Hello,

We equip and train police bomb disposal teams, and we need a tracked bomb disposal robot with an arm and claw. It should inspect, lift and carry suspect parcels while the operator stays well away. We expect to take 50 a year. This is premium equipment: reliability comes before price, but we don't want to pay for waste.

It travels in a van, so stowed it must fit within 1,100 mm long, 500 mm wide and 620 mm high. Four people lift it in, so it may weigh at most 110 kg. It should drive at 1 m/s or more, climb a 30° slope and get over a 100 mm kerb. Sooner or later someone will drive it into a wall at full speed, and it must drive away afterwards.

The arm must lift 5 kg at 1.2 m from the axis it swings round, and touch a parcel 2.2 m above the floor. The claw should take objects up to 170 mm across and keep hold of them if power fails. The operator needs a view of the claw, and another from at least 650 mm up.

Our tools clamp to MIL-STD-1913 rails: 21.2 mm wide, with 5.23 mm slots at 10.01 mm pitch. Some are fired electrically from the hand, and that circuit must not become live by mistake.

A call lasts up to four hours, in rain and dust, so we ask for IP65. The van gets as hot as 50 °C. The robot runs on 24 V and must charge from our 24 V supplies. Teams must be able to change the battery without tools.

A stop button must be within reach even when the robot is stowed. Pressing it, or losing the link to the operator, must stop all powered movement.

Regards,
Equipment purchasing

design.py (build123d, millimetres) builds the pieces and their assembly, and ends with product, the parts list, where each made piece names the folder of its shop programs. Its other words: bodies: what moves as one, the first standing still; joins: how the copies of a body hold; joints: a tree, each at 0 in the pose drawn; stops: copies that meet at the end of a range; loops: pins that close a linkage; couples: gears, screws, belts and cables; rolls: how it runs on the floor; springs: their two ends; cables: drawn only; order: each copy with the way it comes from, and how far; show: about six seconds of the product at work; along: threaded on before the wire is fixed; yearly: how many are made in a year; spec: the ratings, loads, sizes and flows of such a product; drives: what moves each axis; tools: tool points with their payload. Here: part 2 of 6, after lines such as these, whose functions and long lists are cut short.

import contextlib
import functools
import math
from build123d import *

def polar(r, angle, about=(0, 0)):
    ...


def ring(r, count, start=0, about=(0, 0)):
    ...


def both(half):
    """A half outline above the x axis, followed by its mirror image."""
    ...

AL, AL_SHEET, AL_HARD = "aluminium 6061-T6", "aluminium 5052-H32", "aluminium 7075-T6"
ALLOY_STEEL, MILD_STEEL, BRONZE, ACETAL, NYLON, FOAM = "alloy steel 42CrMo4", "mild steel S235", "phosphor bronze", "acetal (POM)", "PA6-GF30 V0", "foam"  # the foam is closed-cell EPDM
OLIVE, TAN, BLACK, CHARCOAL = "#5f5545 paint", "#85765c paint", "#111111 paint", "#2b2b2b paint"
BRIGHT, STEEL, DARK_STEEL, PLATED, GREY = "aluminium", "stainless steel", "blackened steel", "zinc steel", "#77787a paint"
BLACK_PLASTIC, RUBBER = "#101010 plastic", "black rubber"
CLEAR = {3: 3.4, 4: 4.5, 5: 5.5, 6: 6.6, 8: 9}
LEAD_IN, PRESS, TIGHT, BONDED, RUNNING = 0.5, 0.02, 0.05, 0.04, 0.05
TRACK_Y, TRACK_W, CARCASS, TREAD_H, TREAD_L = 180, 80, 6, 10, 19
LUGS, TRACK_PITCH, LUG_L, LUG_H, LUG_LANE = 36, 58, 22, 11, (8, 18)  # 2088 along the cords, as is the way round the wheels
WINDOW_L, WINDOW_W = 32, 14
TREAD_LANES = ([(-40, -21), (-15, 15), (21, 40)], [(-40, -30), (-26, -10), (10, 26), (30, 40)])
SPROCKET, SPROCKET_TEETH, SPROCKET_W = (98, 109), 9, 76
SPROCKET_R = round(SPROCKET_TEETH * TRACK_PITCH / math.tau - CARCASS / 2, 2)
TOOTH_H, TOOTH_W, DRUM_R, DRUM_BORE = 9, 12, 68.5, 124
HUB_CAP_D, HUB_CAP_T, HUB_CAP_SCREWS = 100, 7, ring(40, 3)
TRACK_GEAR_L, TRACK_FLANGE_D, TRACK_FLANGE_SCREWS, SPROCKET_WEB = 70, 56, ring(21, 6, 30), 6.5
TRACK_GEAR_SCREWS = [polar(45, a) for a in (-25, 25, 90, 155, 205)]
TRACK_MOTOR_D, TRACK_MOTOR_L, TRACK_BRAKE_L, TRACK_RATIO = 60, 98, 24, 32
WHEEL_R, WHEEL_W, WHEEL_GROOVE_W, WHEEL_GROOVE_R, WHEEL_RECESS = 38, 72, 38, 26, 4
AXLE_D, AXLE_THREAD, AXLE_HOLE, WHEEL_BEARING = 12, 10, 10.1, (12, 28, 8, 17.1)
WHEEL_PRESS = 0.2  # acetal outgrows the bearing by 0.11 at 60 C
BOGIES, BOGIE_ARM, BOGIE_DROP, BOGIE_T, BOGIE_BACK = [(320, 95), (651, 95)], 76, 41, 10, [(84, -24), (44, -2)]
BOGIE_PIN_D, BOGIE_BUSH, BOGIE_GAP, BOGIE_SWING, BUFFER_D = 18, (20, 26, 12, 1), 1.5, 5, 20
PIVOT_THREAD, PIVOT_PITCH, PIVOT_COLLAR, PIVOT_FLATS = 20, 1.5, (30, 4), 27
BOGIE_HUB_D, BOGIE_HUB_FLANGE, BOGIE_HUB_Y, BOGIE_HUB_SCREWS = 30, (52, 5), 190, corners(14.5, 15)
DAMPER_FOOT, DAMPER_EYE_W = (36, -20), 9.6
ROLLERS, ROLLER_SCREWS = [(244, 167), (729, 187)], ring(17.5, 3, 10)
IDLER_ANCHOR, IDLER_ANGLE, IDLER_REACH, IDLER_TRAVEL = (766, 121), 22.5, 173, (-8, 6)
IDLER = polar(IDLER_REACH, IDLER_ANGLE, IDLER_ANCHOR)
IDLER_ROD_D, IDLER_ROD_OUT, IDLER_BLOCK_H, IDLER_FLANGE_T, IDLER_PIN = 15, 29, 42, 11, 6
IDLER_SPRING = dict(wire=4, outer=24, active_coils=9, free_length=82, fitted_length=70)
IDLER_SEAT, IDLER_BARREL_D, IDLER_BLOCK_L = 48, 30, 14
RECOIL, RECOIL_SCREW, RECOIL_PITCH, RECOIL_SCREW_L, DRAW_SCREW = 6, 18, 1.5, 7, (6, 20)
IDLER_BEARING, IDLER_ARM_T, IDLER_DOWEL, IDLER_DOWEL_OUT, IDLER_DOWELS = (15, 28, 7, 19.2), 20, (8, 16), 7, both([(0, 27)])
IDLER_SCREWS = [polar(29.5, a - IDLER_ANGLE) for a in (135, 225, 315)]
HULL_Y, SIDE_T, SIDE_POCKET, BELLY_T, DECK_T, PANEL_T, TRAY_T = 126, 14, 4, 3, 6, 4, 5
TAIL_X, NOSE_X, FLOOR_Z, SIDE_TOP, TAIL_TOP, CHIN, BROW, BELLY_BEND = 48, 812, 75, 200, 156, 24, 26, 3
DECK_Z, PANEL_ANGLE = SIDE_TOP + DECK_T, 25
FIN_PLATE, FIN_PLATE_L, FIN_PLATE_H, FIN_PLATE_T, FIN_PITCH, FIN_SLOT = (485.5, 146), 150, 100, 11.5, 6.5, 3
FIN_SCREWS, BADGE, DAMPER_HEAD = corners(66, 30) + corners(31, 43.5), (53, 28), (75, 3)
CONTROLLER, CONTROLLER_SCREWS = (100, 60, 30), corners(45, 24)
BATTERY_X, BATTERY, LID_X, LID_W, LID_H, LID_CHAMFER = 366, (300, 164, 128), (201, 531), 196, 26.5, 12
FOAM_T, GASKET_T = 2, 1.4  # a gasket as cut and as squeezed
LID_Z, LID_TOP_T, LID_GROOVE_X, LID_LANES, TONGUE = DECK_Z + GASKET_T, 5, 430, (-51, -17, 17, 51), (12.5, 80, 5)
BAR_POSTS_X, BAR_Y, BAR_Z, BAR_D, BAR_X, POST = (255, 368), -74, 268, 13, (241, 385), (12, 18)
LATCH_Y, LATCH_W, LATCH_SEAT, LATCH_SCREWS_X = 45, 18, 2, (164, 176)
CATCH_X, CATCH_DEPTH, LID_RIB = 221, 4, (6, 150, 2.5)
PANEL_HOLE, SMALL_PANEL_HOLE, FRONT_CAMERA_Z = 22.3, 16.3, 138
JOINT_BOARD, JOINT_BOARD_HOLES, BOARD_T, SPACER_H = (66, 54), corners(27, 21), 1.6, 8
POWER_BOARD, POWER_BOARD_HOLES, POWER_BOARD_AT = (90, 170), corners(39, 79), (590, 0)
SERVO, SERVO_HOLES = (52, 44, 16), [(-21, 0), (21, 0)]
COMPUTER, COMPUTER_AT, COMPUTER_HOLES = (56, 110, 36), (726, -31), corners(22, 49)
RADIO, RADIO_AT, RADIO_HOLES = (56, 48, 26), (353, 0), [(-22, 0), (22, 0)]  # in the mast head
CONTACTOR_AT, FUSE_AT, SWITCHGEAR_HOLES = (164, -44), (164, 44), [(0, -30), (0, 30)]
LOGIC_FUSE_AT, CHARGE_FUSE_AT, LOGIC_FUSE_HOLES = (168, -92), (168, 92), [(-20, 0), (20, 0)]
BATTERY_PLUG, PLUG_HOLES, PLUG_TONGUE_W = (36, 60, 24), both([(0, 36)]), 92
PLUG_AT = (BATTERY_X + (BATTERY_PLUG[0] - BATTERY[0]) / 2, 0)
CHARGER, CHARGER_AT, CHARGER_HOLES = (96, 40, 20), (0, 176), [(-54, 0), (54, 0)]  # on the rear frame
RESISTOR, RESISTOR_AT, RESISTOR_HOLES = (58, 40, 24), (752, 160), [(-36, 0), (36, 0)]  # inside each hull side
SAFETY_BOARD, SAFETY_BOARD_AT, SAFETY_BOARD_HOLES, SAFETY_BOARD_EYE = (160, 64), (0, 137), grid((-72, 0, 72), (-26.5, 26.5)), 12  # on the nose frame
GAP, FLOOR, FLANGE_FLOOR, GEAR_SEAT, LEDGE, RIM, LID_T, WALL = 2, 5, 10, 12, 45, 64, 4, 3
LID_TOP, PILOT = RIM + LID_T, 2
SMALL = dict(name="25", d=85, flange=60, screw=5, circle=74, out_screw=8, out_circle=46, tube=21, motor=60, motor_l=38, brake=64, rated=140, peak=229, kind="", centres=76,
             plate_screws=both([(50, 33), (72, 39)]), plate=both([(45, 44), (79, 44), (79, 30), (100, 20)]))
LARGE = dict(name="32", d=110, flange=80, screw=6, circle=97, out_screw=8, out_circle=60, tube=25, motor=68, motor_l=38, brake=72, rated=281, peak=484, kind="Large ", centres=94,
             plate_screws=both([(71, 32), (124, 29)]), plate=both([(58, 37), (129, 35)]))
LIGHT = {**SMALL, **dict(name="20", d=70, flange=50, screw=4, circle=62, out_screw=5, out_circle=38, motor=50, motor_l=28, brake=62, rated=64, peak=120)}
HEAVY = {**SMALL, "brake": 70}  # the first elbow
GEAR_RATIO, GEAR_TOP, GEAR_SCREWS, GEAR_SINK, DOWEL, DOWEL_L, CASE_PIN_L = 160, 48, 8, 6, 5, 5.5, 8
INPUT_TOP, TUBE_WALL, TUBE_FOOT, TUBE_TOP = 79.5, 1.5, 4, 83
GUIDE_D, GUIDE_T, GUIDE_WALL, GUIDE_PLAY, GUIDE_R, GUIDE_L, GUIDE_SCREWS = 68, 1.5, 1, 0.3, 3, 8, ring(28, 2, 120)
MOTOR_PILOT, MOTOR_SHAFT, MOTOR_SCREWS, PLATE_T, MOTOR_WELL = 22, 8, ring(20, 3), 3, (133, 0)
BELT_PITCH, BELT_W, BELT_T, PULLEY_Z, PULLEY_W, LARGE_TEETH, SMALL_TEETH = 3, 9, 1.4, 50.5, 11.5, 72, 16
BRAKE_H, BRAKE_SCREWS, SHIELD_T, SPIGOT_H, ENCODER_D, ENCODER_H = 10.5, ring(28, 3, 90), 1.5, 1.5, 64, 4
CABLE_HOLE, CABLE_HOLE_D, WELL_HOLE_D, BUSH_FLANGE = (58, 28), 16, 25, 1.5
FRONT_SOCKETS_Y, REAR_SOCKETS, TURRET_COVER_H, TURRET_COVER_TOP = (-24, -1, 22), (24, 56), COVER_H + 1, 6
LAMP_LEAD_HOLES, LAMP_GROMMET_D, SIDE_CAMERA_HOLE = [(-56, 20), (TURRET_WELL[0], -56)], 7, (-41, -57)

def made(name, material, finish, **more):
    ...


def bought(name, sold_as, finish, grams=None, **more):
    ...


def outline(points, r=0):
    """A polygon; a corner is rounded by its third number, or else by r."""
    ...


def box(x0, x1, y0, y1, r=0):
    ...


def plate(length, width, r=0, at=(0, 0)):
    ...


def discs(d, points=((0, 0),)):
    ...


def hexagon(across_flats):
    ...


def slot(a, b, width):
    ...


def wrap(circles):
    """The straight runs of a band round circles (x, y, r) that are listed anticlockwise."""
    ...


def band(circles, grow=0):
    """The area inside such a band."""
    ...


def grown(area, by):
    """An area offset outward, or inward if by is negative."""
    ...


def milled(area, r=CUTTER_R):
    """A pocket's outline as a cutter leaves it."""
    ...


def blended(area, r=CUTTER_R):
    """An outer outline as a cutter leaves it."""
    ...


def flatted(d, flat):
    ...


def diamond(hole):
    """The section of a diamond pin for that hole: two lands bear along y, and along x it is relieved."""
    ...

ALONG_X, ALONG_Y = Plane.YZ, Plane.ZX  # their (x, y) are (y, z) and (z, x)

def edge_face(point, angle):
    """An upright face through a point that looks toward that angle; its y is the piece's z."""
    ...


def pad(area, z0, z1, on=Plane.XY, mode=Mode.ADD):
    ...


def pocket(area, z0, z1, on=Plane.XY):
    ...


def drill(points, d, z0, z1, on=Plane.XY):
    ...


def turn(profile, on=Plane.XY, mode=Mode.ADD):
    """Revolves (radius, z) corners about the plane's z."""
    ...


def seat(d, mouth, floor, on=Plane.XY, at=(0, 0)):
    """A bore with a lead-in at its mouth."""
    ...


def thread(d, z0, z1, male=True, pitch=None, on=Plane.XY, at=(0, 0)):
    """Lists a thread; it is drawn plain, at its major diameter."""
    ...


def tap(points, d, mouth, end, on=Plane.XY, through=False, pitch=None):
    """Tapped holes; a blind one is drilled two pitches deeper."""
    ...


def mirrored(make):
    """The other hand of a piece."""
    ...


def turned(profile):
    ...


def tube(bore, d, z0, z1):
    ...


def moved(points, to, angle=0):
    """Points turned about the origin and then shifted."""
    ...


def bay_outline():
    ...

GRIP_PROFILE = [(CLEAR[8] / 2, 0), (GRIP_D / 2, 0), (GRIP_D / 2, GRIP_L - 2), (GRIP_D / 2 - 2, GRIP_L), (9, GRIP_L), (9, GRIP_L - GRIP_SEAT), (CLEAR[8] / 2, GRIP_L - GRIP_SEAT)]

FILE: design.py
@made("Grip", AL, BLACK)
def make_grip():
    return turned(GRIP_PROFILE)


# ---- Battery bay
PACK = "lithium-ion battery pack 25.2 V 45 Ah with protection board, thermistor and keyed, floating blind-mate plug, 100 A, 200 A for 10 s"
PLUG_NOSE_H = 11


def plug_nose():
    return plate(20, 48, 4) + plate(8, 6, at=(10, 10))


@bought("Battery", PACK, "#24303c plastic", 10400)
def make_battery():
    """It is lowered onto its plug and lifts straight off it; no lead moves."""
    notch, roof = Pos(PLUG_AT[0] - BATTERY_X, PLUG_AT[1]), TRAY_T + BATTERY_PLUG[2] + 0.5
    with BuildPart() as part:
        pad(plate(*BATTERY[:2], 8), 0, BATTERY[2])
        pocket(plate(90, 40, 8), BATTERY[2] - 20, BATTERY[2])
        pad(plate(90, 12), BATTERY[2] - 6, BATTERY[2])
        pocket(notch * plate(BATTERY_PLUG[0] + 2, PLUG_TONGUE_W + 4), 0, roof)
        pocket(notch * plug_nose(), roof, roof + PLUG_NOSE_H + 1)
    return part.part


@bought("Battery plug", PACK, "#d9a521 plastic", 100)
def make_battery_plug():
    base, top = flanged_unit(BATTERY_PLUG, PLUG_HOLES, 4), BATTERY_PLUG[2] + PLUG_NOSE_H
    with BuildPart() as part:
        add(base)
        pad(grown(plug_nose(), PRESS), BATTERY_PLUG[2], top - 3)
        pad(plate(16, 44, 4), top - 3, top)
    return part.part


@made("Lid gasket", FOAM, RUBBER)
def make_lid_gasket():
    with BuildPart() as part:
        pad(box(*LID_X, -LID_W / 2, LID_W / 2, 24) - bay_outline(), 0, FOAM_T)
    return part.part


@made("Battery lid", AL, OLIVE)
def make_battery_lid():
    """Its tongue lies under the plinth. The latches hook into two slots and draw its rib against the rear edge of the deck's opening."""
    x0, x1, y, cut = *LID_X, LID_W / 2, 14
    with BuildPart() as part:
        pad(outline(both([(x0, y - cut), (x0 + cut, y), (x1 - cut, y), (x1, y - cut)])), 0, LID_H)
        chamfer(part.edges().group_by(Axis.Z)[-1], LID_CHAMFER)
        pad(blended(box(x1 - 4, x1, -y + cut, y - cut) + box(x1, x1 + TONGUE[0], -TONGUE[1] / 2, TONGUE[1] / 2), 3.2), 0, TONGUE[2])
        pocket(box(x0 + 33, x1 - 12, -y + 12, y - 12, 14), 0, LID_H - LID_TOP_T)
        rib = bay_outline().bounding_box().min.X + 0.1
        pad(box(rib, rib + LID_RIB[0], -LID_RIB[1] / 2, LID_RIB[1] / 2, 2), -GASKET_T - LID_RIB[2], 0)
        for lane in LID_LANES:
            pocket(slot((x0 + 50, lane), (x1 - 40, lane), 22), LID_H - 1.5, LID_H)
        pocket(slot((LID_GROOVE_X, LID_CHAMFER + 4 - y), (LID_GROOVE_X, y - LID_CHAMFER - 4), 3.2), LID_H - 1, LID_H)
        for lane in (-LATCH_Y, LATCH_Y):
            pocket(box(x0, x0 + 29, lane - LATCH_W / 2 - 0.3, lane + LATCH_W / 2 + 0.3, 3.2), LID_H - LATCH_SEAT, LID_H)
            pocket(slot(*[(CATCH_X + 3.2, lane + way * LATCH_W / 2) for way in (-1, 1)], 6.4), LID_H - LATCH_SEAT - CATCH_DEPTH, LID_H)
        drill([(x, BAR_Y) for x in BAR_POSTS_X], CLEAR[5], 0, LID_H)
    return part.part


PAD_T = LID_Z + LID_H - LID_TOP_T - FLOOR_Z - BATTERY[2]


@bought("Battery pad", "self-adhesive foam block 60 x 100 x 35", "#333333 plastic", 12, material="foam")
def make_battery_pad():
    """Drawn as the lid squeezes it, by a quarter."""
    with BuildPart() as part:
        pad(plate(60, 100, 5), 0, PAD_T)
    return part.part


POST_H = BAR_Z - LID_Z - LID_H


@made("Bar post", AL, BLACK)
def make_bar_post():
    with BuildPart() as part:
        pad(outline([(-POST[1] / 2, 0), (POST[1] / 2, 0), (POST[1] / 2, POST_H + 9, 6), (-POST[1] / 2, POST_H + 9, 6)]), 0, POST[0])
        drill([(0, POST_H)], BAR_D, 0, POST[0])
        tap([(0, POST[0] / 2)], 5, 0, -12.5, edge_face((0, 0), -90))
    return part.part


BAR_L = BAR_X[1] - BAR_X[0]
BAR_PROFILE = [(0, 0), (3.5, 0), ((BAR_D - BONDED) / 2, 6), ((BAR_D - BONDED) / 2, BAR_L - 6), (3.5, BAR_L), (0, BAR_L)]


@made("Carry bar", AL, BRIGHT)
def make_carry_bar():
    return turned(BAR_PROFILE)


@bought("Latch", "stainless over-centre toggle latch, 600 N, adjustable, with safety catch", STEEL, 45)
def make_latch():  # base, lever and hook are drawn shut, as one piece
    top, wall = GASKET_T + LID_H - LATCH_SEAT, LID_X[0] - 0.1
    rise, nose = LID_CHAMFER - LATCH_SEAT, top - CATCH_DEPTH + 0.5
    with BuildPart() as part:
        hook = [(wall, top - rise), (wall + rise, top), (CATCH_X, top), (CATCH_X, nose), (226, nose), (226, top + 6), (231, top + 14), (229, top + 21), (200, top + 11)]
        pad(outline([(158, 0), (wall, 0), *hook, (184, 3), (158, 3)]), -LATCH_W / 2, LATCH_W / 2, Plane.XZ)
        pocket(box(190, 220, -4, 4), top + 6, top + 22)
        drill([(x, 0) for x in LATCH_SCREWS_X], CLEAR[4], 0, 3)
    return part.part


# ---- Fittings of the rear panel and the nose; z = 0 is the panel's outer face
def panel_fitting(d, head, depth=16):
    with BuildPart() as part:
        turn([(0, -depth), (d / 2, -depth), (d / 2, 0), *head])
        thread(d, 0, -depth, pitch=1)
    return part.part


GUARD_FLOOR, GUARD_H, GUARD_DRAIN, GUARD_GAP = 2, 40, 4, (28, 14)
GUARD_PROFILE = [(PANEL_HOLE / 2, 0), (23, 0), (23, GUARD_H - 1), (22, GUARD_H), (20, GUARD_H), (20, GUARD_FLOOR), (PANEL_HOLE / 2, GUARD_FLOOR)]


@made("Stop guard", AL, BLACK)
def make_stop_guard():
    """The button's head stands 7 above it, for a palm to strike, and fingers turn the head through its two gaps."""
    with BuildPart() as part:
        turn(GUARD_PROFILE)
        pocket(plate(60, GUARD_GAP[0]), GUARD_H - GUARD_GAP[1], GUARD_H)
        for angle in range(0, 360, 90):
            drill([(0, GUARD_FLOOR + GUARD_DRAIN / 2 + 0.5)], GUARD_DRAIN, 19, 24, edge_face((0, 0), angle))
    return part.part


@bought("Stop button", "emergency stop switch, 22 mm, two NC contacts 24 V 6 A, IP67", "#c8231c plastic", 50)
def make_stop_button():
    return panel_fitting(22, [(14, 0), (14, 16), (9, 18), (9, 30), (16, 32), (16, 40), (10, 44), (0, 45)], 28)


@bought("Isolator", "rotary battery isolator switch 48 V 100 A, 22 mm, IP67", BLACK_PLASTIC, 120)
def make_isolator():
    body = panel_fitting(22, [(21, 0), (21, 20), (17, 24), (17, 34), (0, 34)], 26)
    with BuildPart() as part:
        add(body)
        pad(plate(34, 9, 3), 34, 52)
    return part.part


REAR_LENS_Z, REAR_LENS_DIP = 26, 10


@bought("Rear camera", "side-looking camera, 120 degrees, with an LED lamp in its top, 12 V 3 W, M22, IP67", GREY, 110)
def make_rear_camera():
    """Its case stands square on the panel; its lens looks aft over the tail, a little below the horizon."""
    case = panel_fitting(22, [(23, 0), (23, 50), (21, 52), (19, 52), (17, 44), (8, 44), (7, 47), (0, 48)])
    aft, up = polar(1, 180 - PANEL_ANGLE + REAR_LENS_DIP)
    lens = Plane((0, 0, REAR_LENS_Z), x_dir=(0, 1, 0), z_dir=(aft, 0, up))
    with BuildPart() as part:
        add(case)
        turn([(0, 16), (8, 16), (8, 26.5), (6.5, 26.5), (6, 26), (0, 26.5)], lens)
    return part.part


@bought("Front camera", "flat wide-angle camera with LED ring, 12 V 3 W, M22, IP67", BLACK, 70)
def make_front_camera():
    return panel_fitting(22, [(19, 0), (19, 11), (17, 13), (15, 13), (14, 10), (7, 10), (6, 12), (0, 12.5)])


CAPPED = [(11, 0), (11, 3), (9.5, 3), (9.5, 22), (12, 22), (12, 34), (10, 36), (0, 36)]


@bought("Charge socket", "panel socket M16, 2 recessed poles 30 A, keyed, with red cap", "#d8473a plastic", 25)
def make_charge_socket():
    return panel_fitting(16, CAPPED)


@bought("Tether socket", "panel socket M16, fibre tether, with blue cap", "#5d8fd0 plastic", 25)
def make_tether_socket():
    return panel_fitting(16, CAPPED)


@bought("Mast socket", "panel socket M16, 12 poles 5 A, with its cable plug", STEEL, 45)
def make_mast_socket():
    return panel_fitting(16, [(11, 0), (11, 3), (9.5, 3), (9.5, 20), (12, 20), (12, 42), (8, 46), (5, 52), (0, 52)])


@bought("Arming key", "key switch 16 mm, 30 V 2 A, key comes out when open, IP67", BLACK_PLASTIC, 25)
def make_arming_key():
    body = panel_fitting(16, [(10, 0), (10, 3), (8.5, 5), (0, 5)])
    with BuildPart() as part:
        add(body)
        pocket(plate(8, 1.6), 1, 5)
    return part.part


# ---- Electronics
def flanged_unit(size, holes, d, foot=4):
    """A cased unit that is screwed down through a flange."""
    reach = [2 * max(abs(p[k]) for p in holes) + 3 * d for k in (0, 1)]
    with BuildPart() as part:
        pad(plate(max(size[0], reach[0]), max(size[1], reach[1]), 3), 0, foot)
        pad(plate(*size[:2], 3), foot, size[2])
        drill(holes, 2 * d + 1, foot, size[2])
        drill(holes, CLEAR[d], 0, foot)
    return part.part


@bought("Track controller", "brushless motor controller 24 V, 30 A rated, 70 A peak, CAN, brake output, enable input that cuts torque and brake", "#1d4f91 paint", 260)
def make_track_controller():
    return flanged_unit(CONTROLLER, CONTROLLER_SCREWS, 3, 4.5)


@bought("Servo drive", "brushless servo drive 24 V, 15 A rated, 30 A peak, CAN, encoder input, two digital outputs, enable input that cuts torque", "#b58a2c paint", 45)
def make_servo_drive():
    return flanged_unit(SERVO, SERVO_HOLES, 3, 3)


@bought("Computer", "fanless computer with video encoder, network switch, three CAN ports, digital inputs and outputs and tilt sensor, 12 V 18 W", CHARCOAL, 420)
def make_computer():
    return flanged_unit(COMPUTER, COMPUTER_HOLES, 4)


@bought("Radio", "COFDM data and video radio with network switch and two SMA outputs, 9 to 36 V 10 W", GREY, 140)
def make_radio():
    with BuildPart() as part:
        pad(plate(*RADIO[:2], 3), 0, RADIO[2])
        tap(RADIO_HOLES, 4, 0, 7)
    return part.part


@bought("Contactor", "sealed contactor 100 A with mirror contact, coil 24 V 3 W with suppressor", BLACK_PLASTIC, 250)
def make_contactor():
    return flanged_unit((40, 44, 52), SWITCHGEAR_HOLES, 4)


@bought("Main fuse", "fuse holder with MIDI fuse 32 V 100 A", "#a8231c plastic", 60)
def make_main_fuse():
    return flanged_unit((26, 48, 26), SWITCHGEAR_HOLES, 4)


@bought("Logic fuse", "fuse holder with blade fuse 32 V 10 A", "#a8231c plastic", 15)
def make_logic_fuse():
    return flanged_unit((30, 16, 22), LOGIC_FUSE_HOLES, 4)


@bought("Charge fuse", "fuse holder with blade fuse 32 V 20 A", "#a8231c plastic", 15)
def make_charge_fuse():
    return flanged_unit((30, 16, 22), LOGIC_FUSE_HOLES, 4)


@bought("Charger", "DC to DC charger for seven lithium-ion cells, 20 to 36 V in, 29.4 V and 12 A at most out, blocks reverse current", CHARCOAL, 190)
def make_charger():
    return flanged_unit(CHARGER, CHARGER_HOLES, 4)


@bought("Braking resistor", "aluminium-housed resistor 3.3 ohm 100 W, 300 W for 15 s", "#b58a2c paint", 115)
def make_braking_resistor():
    return flanged_unit(RESISTOR, RESISTOR_HOLES, 4)


@bought("Spacer", "round spacer 6 x 3.2 x 8", "brass", material="brass")
def make_spacer():
    return turned(tube(3.2, 6, 0, SPACER_H))


def bare_board(size, holes):
    with BuildPart() as part:
        pad(plate(*size, 2), 0, BOARD_T)
        drill(holes, 3.2, 0, BOARD_T)
    return part.part


@made("Joint board", "FR4", "#1c6b34 plastic")
def make_joint_board():
    return bare_board(JOINT_BOARD, JOINT_BOARD_HOLES)


@made("Power board", "FR4", "#1c6b34 plastic")
def make_power_board():
    return bare_board(POWER_BOARD, POWER_BOARD_HOLES)


@made("Safety board", "FR4", "#1c6b34 plastic")
def make_safety_board():
    """The front camera's lead passes through its eye."""
    board = bare_board(SAFETY_BOARD, SAFETY_BOARD_HOLES)
    with BuildPart() as part:
        add(board)
        drill([(0, 0)], SAFETY_BOARD_EYE, 0, BOARD_T)
    return part.part


# ======== Running gear
ROAD_WHEELS = [(x + way * BOGIE_ARM, z - BOGIE_DROP) for x, z in BOGIES for way in (-1, 1)]
TRACK_CIRCLES = [(*SPROCKET, SPROCKET_R), *[(*c, WHEEL_R) for c in (ROAD_WHEELS[0], ROAD_WHEELS[-1], IDLER, *ROLLERS[::-1])]]


def track_stations():
    """Places at every half pitch of the track's cord line, each with the angle that points outward; the first is at the sprocket's rear."""
    circles = [(x, z, r + CARCASS / 2) for x, z, r in TRACK_CIRCLES]
    runs, parts = wrap(circles), []
    for circle, before, run in zip(circles, runs[-1:] + runs, runs):
        sweep = (run[2] - before[2]) % 360
        parts.append((math.radians(sweep) * circle[2], lambda f, c=circle, a=before[2], s=sweep: (polar(c[2], a + f * s, c), a + f * s)))
        parts.append((math.dist(*run[:2]), lambda f, r=run: (polar(f * math.dist(*r[:2]), r[2] + 90, r[0]), r[2])))
    total, start, stations = sum(p[0] for p in parts), math.radians((180 - runs[-1][2]) % 360) * circles[0][2], []
    assert abs(total - LUGS * TRACK_PITCH) < 0.5, "the idler's reach must suit the track's length"
    for k in range(2 * LUGS):
        s = (start + k * TRACK_PITCH / 2) % total
        for length, place in parts:
            if s <= length:
                stations.append(place(s / length))
                break
            s -= length
    return stations


@bought("Track", f"corded rubber track {TRACK_W} x {TRACK_PITCH} x {LUGS}", RUBBER, 2500, material="rubber NR")
def make_track():
    stations = [Pos(*point) * Rot(0, 0, angle) for point, angle in track_stations()]
    with BuildPart() as part:
        pad(band(TRACK_CIRCLES, CARCASS) - band(TRACK_CIRCLES), -TRACK_W / 2, TRACK_W / 2)
        block, lug, window = box(0, CARCASS + TREAD_H, -TREAD_L / 2, TREAD_L / 2), box(-CARCASS / 2 - LUG_H, 0, -LUG_L / 2, LUG_L / 2), plate(3 * CARCASS, WINDOW_L)
        for row, lanes in enumerate(TREAD_LANES):
            for lane in lanes:
                pad(Sketch([(at * block).face() for at in stations[row::2]]), *lane)
        for way in (-1, 1):
            pad(Sketch([(at * lug).face() for at in stations[::2]]), *sorted(way * y for y in LUG_LANE))
        pocket(Sketch([(at * window).face() for at in stations[1::2]]), -WINDOW_W / 2, WINDOW_W / 2)
        pad(band(TRACK_CIRCLES, CARCASS + TREAD_H), -TRACK_W, TRACK_W, mode=Mode.INTERSECT)
    return part.part


TRACK_DRIVE = "brushless motor 24 V 500 W with planetary gearbox 32:1 and spring-applied brake"


@bought("Track gearbox", TRACK_DRIVE, BLACK, 1500)
def make_track_gearbox():
    r, top = TRACK_FLANGE_D / 2 + RUNNING, TRACK_GEAR_L - 4
    with BuildPart() as part:
        turn([(6, 0), (52, 0), (52, 8), (38, 8), (38, top), (r, top), (r, 46), (32, 46), (32, 12), (6, 12)])
        drill(TRACK_GEAR_SCREWS, CLEAR[6], 0, 8)
    return part.part


@bought("Track flange", TRACK_DRIVE, STEEL, 600)
def make_track_flange():
    with BuildPart() as part:
        turn([(0, 30), (5.2, 30), (5.2, 12.1), (31.9, 12.1), (31.9, 45.9), (TRACK_FLANGE_D / 2, 45.9), (TRACK_FLANGE_D / 2, TRACK_GEAR_L + PILOT), (0, TRACK_GEAR_L + PILOT)])
        tap(TRACK_FLANGE_SCREWS, 6, TRACK_GEAR_L + PILOT, TRACK_GEAR_L - 10)
    return part.part

@bought("Track stator", TRACK_DRIVE, CHARCOAL, 1000)
def make_track_stator():
    r, end = TRACK_MOTOR_D / 2, -TRACK_MOTOR_L
    return turned([(5.05, 0), (r, 0), (r, end), (5.05, end), (5.05, end + 10), (16.5, end + 10), (16.5, -12), (5.05, -12)])


@bought("Track rotor", TRACK_DRIVE, STEEL, 400)
def make_track_rotor():
    end = -TRACK_MOTOR_L
    return turned([(0, 29), (5, 29), (5, -12.1), (16, -12.1), (16, end + 10.1), (5, end + 10.1), (5, end - 8), (22, end - 8), (22, end - 12), (0, end - 12)])


@bought("Track brake", TRACK_DRIVE, DARK_STEEL, 350)
def make_track_brake():
    end = -TRACK_MOTOR_L
    return turned([(6, end), (29, end), (29, end - TRACK_BRAKE_L), (0, end - TRACK_BRAKE_L), (0, end - 12.2), (23, end - 12.2), (23, end - 7.8), (6, end - 7.8)])


SPROCKET_SEAT = HULL_Y + TRACK_GEAR_L - TRACK_Y  # the web's inner face, from the track's middle
HUB_CAP_Z = SPROCKET_W / 2 - HUB_CAP_T
SPROCKET_PROFILE = [(DRUM_BORE / 2, -SPROCKET_W / 2), (DRUM_R, -SPROCKET_W / 2), (DRUM_R, -TOOTH_W / 2), (SPROCKET_R + TOOTH_H, -TOOTH_W / 2), (SPROCKET_R + TOOTH_H, TOOTH_W / 2),
                    (DRUM_R, TOOTH_W / 2), (DRUM_R, SPROCKET_W / 2 - 3), (DRUM_R - 3, SPROCKET_W / 2), (HUB_CAP_D / 2 + 3, SPROCKET_W / 2), (HUB_CAP_D / 2 + 0.2, SPROCKET_W / 2 - 2.8),
                    (HUB_CAP_D / 2 + 0.2, HUB_CAP_Z), (30, HUB_CAP_Z), (30, SPROCKET_SEAT + PILOT + SPROCKET_WEB), (12, SPROCKET_SEAT + PILOT + SPROCKET_WEB), (12, SPROCKET_SEAT + PILOT),
                    (TRACK_FLANGE_D / 2 + 0.05, SPROCKET_SEAT + PILOT), (TRACK_FLANGE_D / 2 + 0.05, SPROCKET_SEAT), (DRUM_BORE / 2, SPROCKET_SEAT)]


@made("Sprocket", AL, BLACK)
def make_sprocket():
    with BuildPart() as part:
        turn(SPROCKET_PROFILE)
        tooth = outline(both([(SPROCKET_R - 6, 11), (SPROCKET_R + TOOTH_H + 2, 5)]))
        gaps = discs(2 * (SPROCKET_R + 30)) - discs(2 * SPROCKET_R) - [Rot(0, 0, 360 * k / SPROCKET_TEETH) * tooth for k in range(SPROCKET_TEETH)]
        roots = [v for v in gaps.vertices() if abs(math.hypot(v.X, v.Y) - SPROCKET_R) < 0.01]
        pocket(Sketch([gaps.face().fillet_2d(4.5, roots)]), -TOOTH_W / 2, TOOTH_W / 2)
        drill(TRACK_FLANGE_SCREWS, CLEAR[6], SPROCKET_SEAT, HUB_CAP_Z)
        tap(HUB_CAP_SCREWS, 5, HUB_CAP_Z, SPROCKET_SEAT, through=True)
    return part.part


def spoke_pockets(hub, rim, spoke, r, start):
    """The three hollows between three spokes."""
    spokes = [Rot(0, 0, start + 120 * k) * box(0, 2 * rim, -spoke / 2, spoke / 2) for k in range(3)]
    return milled(discs(2 * rim) - discs(2 * hub) - spokes, r)


HUB_CAP_PROFILE = [(0, 0), (HUB_CAP_D / 2, 0), (HUB_CAP_D / 2, HUB_CAP_T - 1), (HUB_CAP_D / 2 - 1, HUB_CAP_T), (9, HUB_CAP_T), (9, HUB_CAP_T - 2), (0, HUB_CAP_T - 2)]


@made("Hub cap", AL, BLACK)
def make_hub_cap():
    with BuildPart() as part:
        turn(HUB_CAP_PROFILE)
        pocket(spoke_pockets(18, 44, 14, 6, 0), HUB_CAP_T - 4, HUB_CAP_T)
        drill(HUB_CAP_SCREWS, CLEAR[5], 0, HUB_CAP_T)
    return part.part


def wheel_profile():
    end, seat_r, groove, width = WHEEL_W / 2, (WHEEL_BEARING[1] - WHEEL_PRESS) / 2, WHEEL_GROOVE_W / 2, WHEEL_BEARING[2]
    return [(seat_r + LEAD_IN, -end), (WHEEL_R - 2, -end), (WHEEL_R, 2 - end), (WHEEL_R, -groove), (WHEEL_GROOVE_R, -groove), (WHEEL_GROOVE_R, groove), (WHEEL_R, groove),
            (WHEEL_R, end - 2), (WHEEL_R - 2, end), (seat_r + LEAD_IN, end), (seat_r, end - LEAD_IN), (seat_r, end - WHEEL_RECESS - width), (12, end - WHEEL_RECESS - width),
            (12, width - end), (seat_r, width - end), (seat_r, LEAD_IN - end)]


def wheel():
    with BuildPart() as part:
        turn(wheel_profile())
        pocket(spoke_pockets(22, 33, 7, 3.2, 10), WHEEL_W / 2 - 5, WHEEL_W / 2)
    return part.part


@made("Wheel", ACETAL, BLACK_PLASTIC)
def make_wheel():
    return wheel()


@made("Roller", ACETAL, BLACK_PLASTIC)
def make_roller():
    """A wheel that takes a guard ring over its outer bearing."""
    blank = wheel()
    with BuildPart() as part:
        add(blank)
        tap(ROLLER_SCREWS, 4, WHEEL_W / 2, WHEEL_W / 2 - 11)
    return part.part


@made("Guard ring", ACETAL, BLACK_PLASTIC)
def make_guard_ring():
    with BuildPart() as part:
        pad(discs(43) - discs(16), 0, 1.5)
        drill(ROLLER_SCREWS, CLEAR[4], 0, 1.5)
    return part.part


WHEEL_SPACER_BORE, WHEEL_SPACER_D = 12.5, 16
WHEEL_SPACER_PROFILE = tube(WHEEL_SPACER_BORE, WHEEL_SPACER_D, 0, WHEEL_W - WHEEL_RECESS - 2 * WHEEL_BEARING[2])


@made("Wheel spacer", AL, BRIGHT)
def make_wheel_spacer():
    """The axle's end screw clamps both inner rings through it, so the wheel slides off with one screw."""
    return turned(WHEEL_SPACER_PROFILE)


BOGIE_IN = HULL_Y + BOGIE_GAP
BOGIE_OUT, WHEEL_IN, JOURNAL_L = BOGIE_IN + BOGIE_T, TRACK_Y - WHEEL_W / 2, WHEEL_W - WHEEL_RECESS - 0.3


def stud_profile(length, shank):
    """A stud below z = 0; without a plain shank its thread ends in an undercut."""
    r = AXLE_THREAD / 2
    return [(0, -length), (r - 1, -length), (r, 1 - length), *([(r, 0)] if shank else [(r, -UNDERCUT), (r - 1.1, -UNDERCUT), (r - 1.1, 0)])]


def axle_profile(collar, stud, shank):
    """z = 0 is the collar's seat; the collar ends at the inner bearing."""
    r, end = (AXLE_D - 0.03) / 2, collar + JOURNAL_L
    return [*stud_profile(stud, shank), (10, 0), (10, collar - 1), (8.2, collar - 1), (8.2, collar), (r, collar), (r, end - LEAD_IN), (r - LEAD_IN, end), (0, end)]


SHORT_AXLE, LONG_AXLE, AXLE_FLATS, UNDERCUT = (WHEEL_IN - BOGIE_OUT, 24, BOGIE_T), (WHEEL_IN - HULL_Y, SIDE_T, 0), 17, 3


IDLER_AXLE = (SHORT_AXLE[0], IDLER_ARM_T + 14, IDLER_ARM_T)
IDLER_JOURNALS = [(IDLER_BEARING[0] - 0.03, IDLER_AXLE[0] + 0.8, IDLER_AXLE[0] + WHEEL_W - WHEEL_RECESS - WHEEL_BEARING[2])]  # diameter, from, to
IDLER_JOURNALS += [(AXLE_D - 0.03, IDLER_JOURNALS[0][2], IDLER_AXLE[0] + JOURNAL_L)]


def idler_axle_profile(collar, stud, shank, grinding_stock=0):
    """The inner bearing floats on the thick journal; the end screw clamps the outer one against the step."""
    points = [*stud_profile(stud, shank), (10, 0), (10, collar - 1), (8.4, collar - 1), (8.4, IDLER_JOURNALS[0][1])]
    for d, start, end in IDLER_JOURNALS:
        r = d / 2 + grinding_stock
        points += [(r, start), (r, end - 0.4 - grinding_stock), (d / 2 - 0.4, end)]
    return [*points, (0, end)]


def axle(collar, stud, shank, profile=axle_profile):
    with BuildPart() as part:
        turn(profile(collar, stud, shank))
        pocket(plate(40, 40) - plate(AXLE_FLATS, 40), 0, collar)
        thread(AXLE_THREAD, -(shank or UNDERCUT), -stud)
        tap([(0, 0)], 8, collar + JOURNAL_L, collar + JOURNAL_L - 14)
    return part.part


@made("Short axle", ALLOY_STEEL, PLATED)
def make_short_axle():
    return axle(*SHORT_AXLE)


@made("Long axle", ALLOY_STEEL, PLATED)
def make_long_axle():
    return axle(*LONG_AXLE)


@made("Idler axle", ALLOY_STEEL, PLATED)
def make_idler_axle():
    return axle(*IDLER_AXLE, idler_axle_profile)


@bought("Axle washer", "ISO7089 M10", STEEL)
def make_axle_washer():
    return turned(tube(10.5, 20, 0, 2))


HUB_START, HUB_END = PIVOT_COLLAR[1] + 0.1 + BOGIE_BUSH[3] - BOGIE_GAP, BOGIE_HUB_Y - BOGIE_IN  # from the bogie's inner face
PIVOT_END, PIVOT_UNDERCUT_D, BOGIE_BORE = BOGIE_HUB_Y - HULL_Y + BOGIE_BUSH[3] + 0.1, PIVOT_THREAD - 2.2, PIVOT_COLLAR[0] + 1


def pivot_profile():
    r, stud, (collar_d, collar) = (BOGIE_PIN_D - RUNNING) / 2, PIVOT_THREAD / 2, PIVOT_COLLAR
    return [(0, -SIDE_T), (stud - 1, -SIDE_T), (stud, 1 - SIDE_T), (stud, -UNDERCUT), (PIVOT_UNDERCUT_D / 2, -UNDERCUT), (PIVOT_UNDERCUT_D / 2, 0),
            (collar_d / 2, 0), (collar_d / 2, collar), (r, collar), (r, PIVOT_END - LEAD_IN), (r - LEAD_IN, PIVOT_END), (0, PIVOT_END)]


@made("Bogie pivot", ALLOY_STEEL, PLATED)
def make_bogie_pivot():
    """Screwed into the hull side by its flats; it reaches past the wheels' middle, and the hub runs between its collar and the end washer."""
    with BuildPart() as part:
        turn(pivot_profile())
        pocket(plate(40, 40) - plate(PIVOT_FLATS, 40), 0, PIVOT_COLLAR[1])
        thread(PIVOT_THREAD, -UNDERCUT, -SIDE_T, pitch=PIVOT_PITCH)
        tap([(0, 0)], 6, PIVOT_END, PIVOT_END - 12)
    return part.part


@bought("Pivot washer", "large washer 26 x 6.4 x 2, painted", OLIVE, material="stainless steel 304")
def make_pivot_washer():
    return turned(tube(6.4, BOGIE_BUSH[1], 0, 2))


@made("Bogie", AL, OLIVE)
def make_bogie():
    ends, feet = [(way * BOGIE_ARM, -BOGIE_DROP) for way in (-1, 1)], [(-DAMPER_FOOT[0], DAMPER_FOOT[1]), DAMPER_FOOT]
    half = [(14, -29, 14), (76, -59, 14), (96, -43, 12), *[(*p, 12) for p in BOGIE_BACK], (21, 30, 8)]
    with BuildPart() as part:
        pad(outline([*half, *[(-x, y, r) for x, y, r in half[::-1]]]), 0, BOGIE_T)
        drill([(0, 0)], BOGIE_BORE, 0, BOGIE_T)
        drill(ends, AXLE_HOLE, 0, BOGIE_T)
        tap(feet + BOGIE_HUB_SCREWS, 5, BOGIE_T, 0, through=True)
    return part.part


def bogie_hub_profile():
    bore, pilot, r, flange, face = BOGIE_BUSH[0] / 2, BOGIE_BORE / 2 - 0.15, BOGIE_HUB_D / 2, BOGIE_HUB_FLANGE[0] / 2, BOGIE_T + BOGIE_HUB_FLANGE[1]
    return [(bore + LEAD_IN, HUB_START), (pilot - LEAD_IN, HUB_START), (pilot, HUB_START + LEAD_IN), (pilot, BOGIE_T), (flange, BOGIE_T), (flange, face), (r + 0.8, face), (r, face + 0.8),
            (r, HUB_END - 1), (r - 1, HUB_END), (bore + LEAD_IN, HUB_END), (bore, HUB_END - LEAD_IN), (bore, HUB_START + LEAD_IN)]


@made("Bogie hub", AL, OLIVE)
def make_bogie_hub():
    """It stands out between the two wheels, so that their load falls between its two bushes."""
    with BuildPart() as part:
        turn(bogie_hub_profile())
        drill(BOGIE_HUB_SCREWS, CLEAR[5], BOGIE_T, BOGIE_T + BOGIE_HUB_FLANGE[1])
    return part.part


def flanged_bush(bore, d, flange_d, length, flange):
    """Its flange stands on z = 0."""
    r = (d + TIGHT) / 2
    return turned([(bore / 2, flange - length), (r, flange - length), (r, 0), (flange_d / 2, 0), (flange_d / 2, flange), (bore / 2, flange)])


@bought("Bogie bush", "flanged PTFE-lined bronze bush 18 x 20 x 12", "bronze", material=BRONZE)
def make_bogie_bush():
    return flanged_bush(BOGIE_PIN_D, *BOGIE_BUSH)


@bought("Bogie buffer", "steel stop bolt M8 x 12 with polyurethane tyre 20 x 10", BLACK_PLASTIC, 16)
def make_bogie_buffer():
    with BuildPart() as part:
        turn([(0, -12), (4, -12), (4, 0), (8, 0), (8, 1), (BUFFER_D / 2, 1), (BUFFER_D / 2, 11), (0, 11)])
        pocket(hexagon(5), 6, 11)
        thread(8, 0, -12)
    return part.part


DAMPER_ENDS = [((x + way * DAMPER_FOOT[0], z + DAMPER_FOOT[1]), (FIN_PLATE[0] - way * DAMPER_HEAD[0], FIN_PLATE[1] + DAMPER_HEAD[1])) for (x, z), way in zip(BOGIES, (1, -1))]
DAMPER_L, DAMPER = math.dist(*DAMPER_ENDS[0]), "miniature oil damper 9.6 x 92, stroke 12, with eyes"


def damper_eye(x):
    pad(discs(10, [(x, 0)]), -DAMPER_EYE_W / 2, DAMPER_EYE_W / 2)
    drill([(x, 0)], 6.05, -DAMPER_EYE_W, DAMPER_EYE_W)


@bought("Damper body", DAMPER, BLACK, 22)
def make_damper_body():
    with BuildPart() as part:
        turn([(0, 3), (3, 3), (3, 16), (4.8, 17), (4.8, 58), (2.05, 58), (2.05, 52), (3.55, 52), (3.55, 26), (0, 26)], ALONG_X)
        damper_eye(0)
    return part.part


@bought("Damper rod", DAMPER, STEEL, 9)
def make_damper_rod():
    with BuildPart() as part:
        turn([(0, 35), (3.5, 35), (3.5, 43), (2, 43), (2, DAMPER_L - 3), (0, DAMPER_L - 3)], ALONG_X)
        damper_eye(DAMPER_L)
    return part.part


# The idler's pieces have x along the rod, from the anchor's middle.
IDLER_BLOCK_X = IDLER_SEAT + IDLER_SPRING["fitted_length"]
IDLER_ROD_X, IDLER_ROD_STEP, IDLER_PIN_X, IDLER_CROSS_PIN = (-2, IDLER_BLOCK_X + IDLER_BLOCK_L), 58, 32, 4
IDLER_SLOT_END = IDLER_PIN_X - IDLER_TRAVEL[1] - IDLER_PIN / 2


@made("Idler anchor right", AL, OLIVE)
def make_idler_anchor_right():
    with BuildPart() as part:
        rear = -IDLER_BARREL_D / 2
        barrel = discs(IDLER_BARREL_D + 2) + box(0, IDLER_SEAT, -12, 12)
        pad(blended(discs(72) + barrel), 0, IDLER_FLANGE_T)
        pad(blended(barrel), IDLER_FLANGE_T, IDLER_BLOCK_H)
        pad(discs(22), IDLER_BLOCK_H, IDLER_BLOCK_H + 1)
        drill(IDLER_SCREWS, CLEAR[6], 0, IDLER_FLANGE_T)
        drill(IDLER_DOWELS, IDLER_DOWEL[0], 0, IDLER_DOWEL_OUT + 0.5)
        pocket(box(rear - 5, rear, -12, 12), IDLER_FLANGE_T, IDLER_BLOCK_H)
        drill([(0, IDLER_ROD_OUT)], IDLER_ROD_D, rear, IDLER_SEAT, ALONG_X)
        tap([(0, IDLER_ROD_OUT)], RECOIL_SCREW, rear, IDLER_ROD_X[0] + IDLER_TRAVEL[1], ALONG_X, pitch=RECOIL_PITCH)
        drill([(IDLER_PIN_X, 0)], IDLER_PIN, 0, IDLER_BLOCK_H)
    return part.part


@made("Idler anchor left", AL, OLIVE)
def make_idler_anchor_left():
    return mirrored(make_idler_anchor_right)


IDLER_ROD_SLIDE, IDLER_ROD_TIGHT = IDLER_ROD_D - 0.08, IDLER_ROD_D + 0.04


def idler_rod_profile(grinding_stock=0):
    (x0, x1), slide, tight, more = IDLER_ROD_X, IDLER_ROD_SLIDE / 2, IDLER_ROD_TIGHT / 2, grinding_stock
    return [(0, x0), (slide - 1, x0), (slide + more, x0 + 1 + more), (slide + more, IDLER_ROD_STEP), (tight + more, IDLER_ROD_STEP + 1), (tight + more, x1 - 1 - 2 * more), (tight - 0.5, x1), (0, x1)]


@made("Idler rod", ALLOY_STEEL, "chrome")
def make_idler_rod():
    """The slot on the anchor's pin sets the travel and keeps the rod from turning. Run in against that pin, the set screw in its tail draws the idler back for a track change."""
    with BuildPart() as part:
        turn(idler_rod_profile(), ALONG_X)
        pocket(slot((IDLER_PIN_X - IDLER_TRAVEL[1] + RUNNING, 0), (IDLER_PIN_X - IDLER_TRAVEL[0] - RUNNING, 0), IDLER_PIN + 2 * RUNNING), -IDLER_ROD_D, IDLER_ROD_D)
        drill([(IDLER_BLOCK_X + IDLER_BLOCK_L / 2, 0)], IDLER_CROSS_PIN, -IDLER_ROD_D, IDLER_ROD_D)
        tap([(0, 0)], DRAW_SCREW[0], IDLER_ROD_X[0], IDLER_SLOT_END + IDLER_PIN / 2, ALONG_X, through=True)
    return part.part


@bought("Recoil screw", "hollow lock screw M18 x 1.5 x 7, hexagon 10, with locking patch", STEEL, material="stainless steel 304")
def make_recoil_screw():
    """Once the spring has tensioned the track, it is run up to the rod and eased four turns; it takes the drive's pull in reverse. The draw screw's key goes through it."""
    with BuildPart() as part:
        pad(discs(RECOIL_SCREW) - hexagon(10), 0, RECOIL_SCREW_L)
        thread(RECOIL_SCREW, 0, RECOIL_SCREW_L, pitch=RECOIL_PITCH)
    return part.part


@made("Idler slider", AL_HARD, OLIVE)
def make_idler_slider():
    foot, cross_pin = BOGIE_OUT - HULL_Y - IDLER_ARM_T, [(IDLER_BLOCK_X + IDLER_BLOCK_L / 2, 0)]
    with BuildPart() as part:
        pad(box(IDLER_BLOCK_X, IDLER_REACH, -13, 13) + discs(26, [(IDLER_REACH, 0)]), foot, foot + IDLER_ARM_T)
        pad(box(IDLER_BLOCK_X, IDLER_ROD_X[1], -13, 13), foot, IDLER_BLOCK_H)
        drill([(0, IDLER_ROD_OUT)], IDLER_ROD_D, IDLER_BLOCK_X, IDLER_ROD_X[1], ALONG_X)
        drill(cross_pin, IDLER_CROSS_PIN, foot, IDLER_BLOCK_H)
        drill(cross_pin, IDLER_CROSS_PIN + 1, foot, 2)
        drill([(IDLER_REACH, 0)], AXLE_HOLE, foot, foot + IDLER_ARM_T)
    return part.part


@made("Idler spring", "spring steel", PLATED)
def make_idler_spring():
    return turned(tube(IDLER_SPRING["outer"] - 2 * IDLER_SPRING["wire"], IDLER_SPRING["outer"], 0, IDLER_SPRING["fitted_length"]))


# ======== Joint drives. Each is drawn about its axis, z outward from the joint plane, x toward its motor.
def gear_screws(size):
    return ring(size["circle"] / 2, GEAR_SCREWS, 22.5)


def flange_screws(size):
    return ring(size["out_circle"] / 2, GEAR_SCREWS, 22.5)


def flange_dowels(size):
    return ring(size["out_circle"] / 2, 2)


def case_pins(size):
    """Two pins of the screws' diameter take the gear's torque."""
    return ring(size["circle"] / 2, 2, 90)


def gear_pins(hole, points):
    """Hardened diamond pins round a pilot. Their lands face the way that the torque pushes, and leave the centring to the pilot."""
    return Sketch() + [Pos(x, y) * Rot(0, 0, math.degrees(math.atan2(y, x))) * diamond(hole) for x, y in points]


def input_d(size):
    """The wave generator's hollow shaft; its flat is 1 deep."""
    return size["tube"] + 9


def hub_d(size):
    """The brake's hub."""
    return input_d(size) + 5


def pilot_d(size):
    """The spigots that centre brake, shield and encoder on the lid."""
    return hub_d(size) + 5


def sized(size, name):
    return (size["kind"] + name).capitalize()


def pulley_r(teeth):
    return teeth * BELT_PITCH / math.tau - 0.38


def gear_case(size):
    # Circular spline and the outer ring of the sealed crossed roller bearing, drawn as one
    r, flange, bore = size["d"] / 2, size["flange"] / 2 + RUNNING, input_d(size) / 2 + RUNNING
    with BuildPart() as part:
        turn([(flange, GAP + 1), (flange + 1.9, GAP + 1), (flange + 1.9, GEAR_SEAT), (r, GEAR_SEAT), (r, GEAR_TOP), (bore, GEAR_TOP), (bore, 44),
              (flange, 44), (flange, 22), (flange + 2, 22), (flange + 2, 15), (flange, 15)])
        drill(gear_screws(size), CLEAR[size["screw"]], GEAR_SEAT, GEAR_TOP)
        drill(gear_screws(size), 1.8 * size["screw"], GEAR_TOP - GEAR_SINK, GEAR_TOP)
        pad(gear_pins(size["screw"], case_pins(size)), GEAR_SEAT - CASE_PIN_L, GEAR_SEAT)
    return part.part


def gear_output(size):
    """Output flange with its two diamond pins, and the flexspline's cup."""
    r, face, bore = size["flange"] / 2, -GAP - PILOT, size["tube"] / 2
    with BuildPart() as part:
        turn([(bore, TUBE_FOOT), (bore - TUBE_WALL, TUBE_FOOT), (bore - TUBE_WALL, face), (r - LEAD_IN, face), (r, face + LEAD_IN), (r, 15.05), (r + 1.9, 15.05), (r + 1.9, 21.95),
              (r, 21.95), (r, 43), (r - 1, 43), (r - 1, 20), (bore, 20)])
        pad(gear_pins(DOWEL, flange_dowels(size)), face - DOWEL_L, face)
        tap(flange_screws(size), size["out_screw"], face, face + 15)
    return part.part


def gear_input(size):
    """Wave generator on a hollow shaft."""
    r, bore, shaft = size["flange"] / 2 - 1 - RUNNING, size["tube"] / 2 + 0.5, input_d(size) / 2
    with BuildPart() as part:
        turn([(bore, 33), (r, 33), (r, 43.9), (shaft, 43.9), (shaft, INPUT_TOP), (bore, INPUT_TOP)])
        pocket(box(shaft - 1, 2 * shaft, -shaft, shaft), PULLEY_Z, INPUT_TOP)
    return part.part


def motor_stator(size):
    r, back = size["motor"] / 2, LEDGE - size["motor_l"]
    with BuildPart() as part:
        turn([(0, back), (r, back), (r, LEDGE), (MOTOR_PILOT / 2, LEDGE), (MOTOR_PILOT / 2, LEDGE + 2), (MOTOR_SHAFT / 2 + RUNNING, LEDGE + 2), (MOTOR_SHAFT / 2 + RUNNING, LEDGE - 11),
              (r - 11, LEDGE - 11), (r - 11, back + 5), (0, back + 5)])
        tap(MOTOR_SCREWS, 4, LEDGE, LEDGE - 7)
    return part.part


def motor_rotor(size):
    r, back, top = size["motor"] / 2 - 11.5, LEDGE - size["motor_l"] + 5.1, PULLEY_Z + PULLEY_W
    with BuildPart() as part:
        turn([(0, back), (r, back), (r, LEDGE - 11.1), (MOTOR_SHAFT / 2, LEDGE - 11.1), (MOTOR_SHAFT / 2, top), (0, top)])
        pocket(box(MOTOR_SHAFT / 2 - 0.5, MOTOR_SHAFT, -MOTOR_SHAFT, MOTOR_SHAFT), PULLEY_Z, top)
    return part.part


def belt(size):
    circles = [(0, 0, pulley_r(LARGE_TEETH)), (size["centres"], 0, pulley_r(SMALL_TEETH))]
    with BuildPart() as part:
        pad(band(circles, BELT_T) - band(circles), PULLEY_Z + (PULLEY_W - BELT_W) / 2, PULLEY_Z + (PULLEY_W + BELT_W) / 2)
    return part.part


def motor_plate(size):
    """Its slots let the belt be tensioned."""
    at = (size["centres"], 0)
    with BuildPart() as part:
        pad(outline(size["plate"], 4), 0, PLATE_T)
        drill([at], MOTOR_PILOT + 0.3, 0, PLATE_T)
        drill(moved(MOTOR_SCREWS, at), CLEAR[4], 0, PLATE_T)
        pocket(Sketch() + [slot((x - 0.7, y), (x + 0.7, y), CLEAR[4]) for x, y in size["plate_screws"]], 0, PLATE_T)
    return part.part


def brake_coil(size):
    r, bore, pilot = size["brake"] / 2, hub_d(size) / 2 + 0.5, pilot_d(size) / 2
    with BuildPart() as part:
        turn([(bore, -SPIGOT_H), (pilot - PRESS / 2, -SPIGOT_H), (pilot - PRESS / 2, 0), (r, 0), (r, BRAKE_H), (pilot, BRAKE_H), (pilot, BRAKE_H - SPIGOT_H - 0.2), (bore, BRAKE_H - SPIGOT_H - 0.2),
              (bore, 4.1), (24.5, 4.1), (24.5, 1.9), (bore, 1.9)])
        drill(BRAKE_SCREWS, CLEAR[3], 0, BRAKE_H)
    return part.part


def brake_disc(size):
    # The disc slides off its splined hub with the coil; disc and hub are drawn as one
    hub = hub_d(size) / 2
    with BuildPart() as part:
        turn([(0, 0.5), (hub, 0.5), (hub, 2), (24, 2), (24, 4), (hub, 4), (hub, 10), (0, 10)])
        pocket(flatted(input_d(size) + BONDED, (input_d(size) + BONDED) / 2 - 1), 0, BRAKE_H)
    return part.part


# No housed gear of these torques goes into heads 102 deep, so the gear's maker builds his catalogue gear sets, whose diameters they keep, into cartridges.
# Each brake holds 1.5 times its joint's greatest load or more, and slips under its gear's momentary torque (191, 408 and 892 N m).
for size, brake_rating, brake_grams in ((LIGHT, "5 W, 0.6 N m", 120), (SMALL, "7 W, 1.3 N m", 160), (HEAVY, "9 W, 2.2 N m", 210), (LARGE, "10 W, 3.2 N m", 250)):
    brake = f"spring-applied brake {size['brake']} mm, 24 V {brake_rating}, bore {input_d(size)}"
    bought(f"Brake coil {size['brake']}", brake, DARK_STEEL, brake_grams)(functools.partial(brake_coil, size))
    bought(f"Brake disc {size['brake']}", brake, STEEL, 30)(functools.partial(brake_disc, size))
for size, gear_grams, motor_grams, motor_rating in (
        (LIGHT, (320, 270, 130), (150, 45), "100 W 0.2 N m"), (SMALL, (480, 420, 200), (270, 90), "200 W 0.53 N m"), (LARGE, (950, 880, 370), (440, 160), "260 W 0.75 N m")):
    gear = f"strain wave reducer built to order: gear set size {size['name']}, 160:1, in a hollow cartridge with sealed crossed roller bearing"
    motor = f"flat brushless motor {size['motor']} mm, 24 V {motor_rating}, Hall sensors"
    bought(f"Gear case {size['name']}", gear, BRIGHT, gear_grams[0])(functools.partial(gear_case, size))
    bought(f"Flexspline {size['name']}", gear, STEEL, gear_grams[1])(functools.partial(gear_output, size))
    bought(f"Wave generator {size['name']}", gear, DARK_STEEL, gear_grams[2])(functools.partial(gear_input, size))
    bought(f"Motor stator {size['motor']}", motor, CHARCOAL, motor_grams[0])(functools.partial(motor_stator, size))
    bought(f"Motor rotor {size['motor']}", motor, STEEL, motor_grams[1])(functools.partial(motor_rotor, size))


@made("Small motor plate", AL_SHEET, BRIGHT)
def make_small_motor_plate():
    return motor_plate(SMALL)


@made("Large motor plate", AL_SHEET, BRIGHT)
def make_large_motor_plate():
    return motor_plate(LARGE)


def pulley(teeth, bore, flat, flanged):
    r = pulley_r(teeth)
    with BuildPart() as part:
        pad(discs(2 * r) - discs(1.9, ring(r - 0.25, teeth)), 0, PULLEY_W)
        if flanged:
            pad(discs(2 * r + 4), 0, 1)
            pad(discs(2 * r + 4), PULLEY_W - 1, PULLEY_W)
        else:
            pocket(discs(2 * r - 10) - discs(bore + 8), 4, PULLEY_W)
        pocket(flatted(bore + BONDED, flat + BONDED / 2), 0, PULLEY_W)
    return part.part


@bought("Motor pulley", "flanged toothed pulley HTD 3M, 16 teeth, bore 8 with flat", BRIGHT, 5)
def make_motor_pulley():
    return pulley(SMALL_TEETH, MOTOR_SHAFT, MOTOR_SHAFT / 2 - 0.5, True)


def encoder_head(size):
    with BuildPart() as part:
        turn(tube(hub_d(size), ENCODER_D, 0, ENCODER_H))
        drill([(0, 0)], pilot_d(size), 0, SPIGOT_H + 0.2)
        drill(BRAKE_SCREWS, CLEAR[3], 0, ENCODER_H)
        tap(GUIDE_SCREWS, 3, ENCODER_H, 0, through=True)
    return part.part


def encoder_ring(size):
    return turned(tube(size["tube"] - 1, hub_d(size) - 1, 0.5, ENCODER_H - 0.5))


for size, belt_length in ((SMALL, 294), (LARGE, 327)):
    encoder = f"absolute magnetic ring encoder, 19 bit, 5 V, bore {size['tube'] - 1}"
    bought(sized(size, "encoder head"), encoder, "#1c6b34 plastic", 14)(functools.partial(encoder_head, size))
    bought(sized(size, "encoder ring"), encoder, STEEL, 12)(functools.partial(encoder_ring, size))
    bought(sized(size, "gear pulley"), f"toothed pulley HTD 3M, 72 teeth, bore {input_d(size)} with flat", BRIGHT, 60)(functools.partial(pulley, LARGE_TEETH, input_d(size), input_d(size) / 2 - 1, False))
    bought(f"Belt {size['name']}", f"toothed belt HTD {belt_length}-3M-9", RUBBER, 7, material="rubber CR")(functools.partial(belt, size))


def shield_profile(size):
    bore, pilot, top, edge = hub_d(size) / 2 + 0.5, (pilot_d(size) - BONDED) / 2, SHIELD_T + SPIGOT_H, 0.3
    return [(bore, -SPIGOT_H), (pilot - edge, -SPIGOT_H), (pilot, edge - SPIGOT_H), (pilot, 0), (ENCODER_D / 2, 0), (ENCODER_D / 2, SHIELD_T), (pilot, SHIELD_T), (pilot, top - edge), (pilot - edge, top), (bore, top)]


def shield(size):
    """Centres the encoder on the brake, and turns the coil's stray field aside."""
    with BuildPart() as part:
        turn(shield_profile(size))
        drill(BRAKE_SCREWS, CLEAR[3], 0, SHIELD_T)
    return part.part


@made("Encoder shield", MILD_STEEL, PLATED)
def make_encoder_shield():
    return shield(SMALL)


@made("Large encoder shield", MILD_STEEL, PLATED)
def make_large_encoder_shield():
    return shield(LARGE)


ENCODER_Z = LID_TOP + BRAKE_H + SHIELD_T


def tube_profile(size):
    """Bonded into the output flange down to a shoulder, the tube shields the trunk from the wave generator and carries the encoder's ring on a step."""
    r, bore, step = (size["tube"] - BONDED) / 2, size["tube"] / 2 - TUBE_WALL, ENCODER_Z + 0.5
    return [(bore, TUBE_FOOT), (r - 0.3, TUBE_FOOT), (r, TUBE_FOOT + 1), (r, step), (r - 0.5, step), (r - 0.5, TUBE_TOP - 0.4), (r - 0.7, TUBE_TOP), (bore, TUBE_TOP)]


@made("Cable tube", AL, BRIGHT)
def make_cable_tube():
    return turned(tube_profile(SMALL))


@made("Large cable tube", AL, BRIGHT)
def make_large_cable_tube():
    return turned(tube_profile(LARGE))


def guide_bore(size):
    return size["tube"] - 2 * (TUBE_WALL + GUIDE_PLAY + GUIDE_WALL)


def guide_profile(size):
    """z = 0 is the encoder's top; the last corner is the mouth, which is rounded."""
    bore, sleeve = guide_bore(size) / 2, guide_bore(size) / 2 + GUIDE_WALL
    return [(bore, 0.4 - GUIDE_L), (bore + 0.4, -GUIDE_L), (sleeve, -GUIDE_L), (sleeve, -0.8), (sleeve + 0.8, 0), (GUIDE_D / 2, 0), (GUIDE_D / 2, GUIDE_T), (bore, GUIDE_T, GUIDE_R)]


def guide(size):
    """A bell mouth that stands still with the housing and reaches into the turning tube without touching it; the trunk bends over it."""
    with BuildPart() as part:
        turn(guide_profile(size))
        drill(BRAKE_SCREWS, 6.5, 0, GUIDE_T)
        drill(GUIDE_SCREWS, CLEAR[3], 0, GUIDE_T)
    return part.part


@made("Cable guide", ACETAL, BLACK_PLASTIC)
def make_cable_guide():
    return guide(SMALL)


@made("Large cable guide", ACETAL, BLACK_PLASTIC)
def make_large_cable_guide():
    return guide(LARGE)


def cable_bush(hole, length):
    r, bore = (hole + TIGHT) / 2, hole / 2 - 1.25
    return turned([(bore, -length), (r - 0.4, -length), (r, 0.8 - length), (r, 0), (r + 1.2, 0), (r + 1.2, BUSH_FLANGE), (bore + 0.75, BUSH_FLANGE), (bore, BUSH_FLANGE / 2)])


@bought("Cable bush", "snap bush for a 16 hole, bore 13.5", BLACK_PLASTIC, 1, material="PA6")
def make_cable_bush():
    return cable_bush(CABLE_HOLE_D, FLANGE_FLOOR - GAP - PILOT)

@bought("Large cable bush", "snap bush for a 25 hole, bore 22.5", BLACK_PLASTIC, 2, material="PA6")
def make_large_cable_bush():
    return cable_bush(WELL_HOLE_D, LID_T)


def grommet(hole, bore, length):
    """Its flange stands on z = 0."""
    r, lip = hole / 2 + 0.1, hole / 2 + 1.2
    return turned([(bore / 2 + 0.05, -length), (r, -length), (r, 0), (lip, 0), (lip, 1), (r, BUSH_FLANGE), (bore / 2 + 0.05, BUSH_FLANGE)])


@bought("Lamp grommet", "sleeve grommet for a 7 hole, bore 4", RUBBER, 1, material="rubber EPDM")
def make_lamp_grommet():
    return grommet(LAMP_GROMMET_D, 4, TURRET_COVER_TOP)


def drive_room(size, at, top=RIM, motor_floor=FLOOR):
    """Seats of gear, motor and motor plate. at: the drive's plane in the housing."""
    r, motor = size["d"] / 2 + 0.5, (size["centres"], 0)
    pocket(discs(2 * r) + box(0, motor[0], -20, 20), GEAR_SEAT, top, at)
    pocket(discs(size["motor"] + 2, [motor]), motor_floor, top, at)
    pocket(grown(outline(size["plate"], 4), 2.5) + box(0, motor[0], -r * 0.7, r * 0.7), LEDGE, top, at)
    seat(size["flange"] + 4, GEAR_SEAT, GAP, at)
    tap(gear_screws(size), size["screw"], GEAR_SEAT, GAP, at, through=True)
    drill(case_pins(size), size["screw"], GAP, GEAR_SEAT, at)
    tap(size["plate_screws"], 4, LEDGE, LEDGE - 9, at)
    if size is LARGE:
        pocket(slot(motor, MOTOR_WELL, 13), 20, top, at)  # the motor's lead comes up past the end of its plate
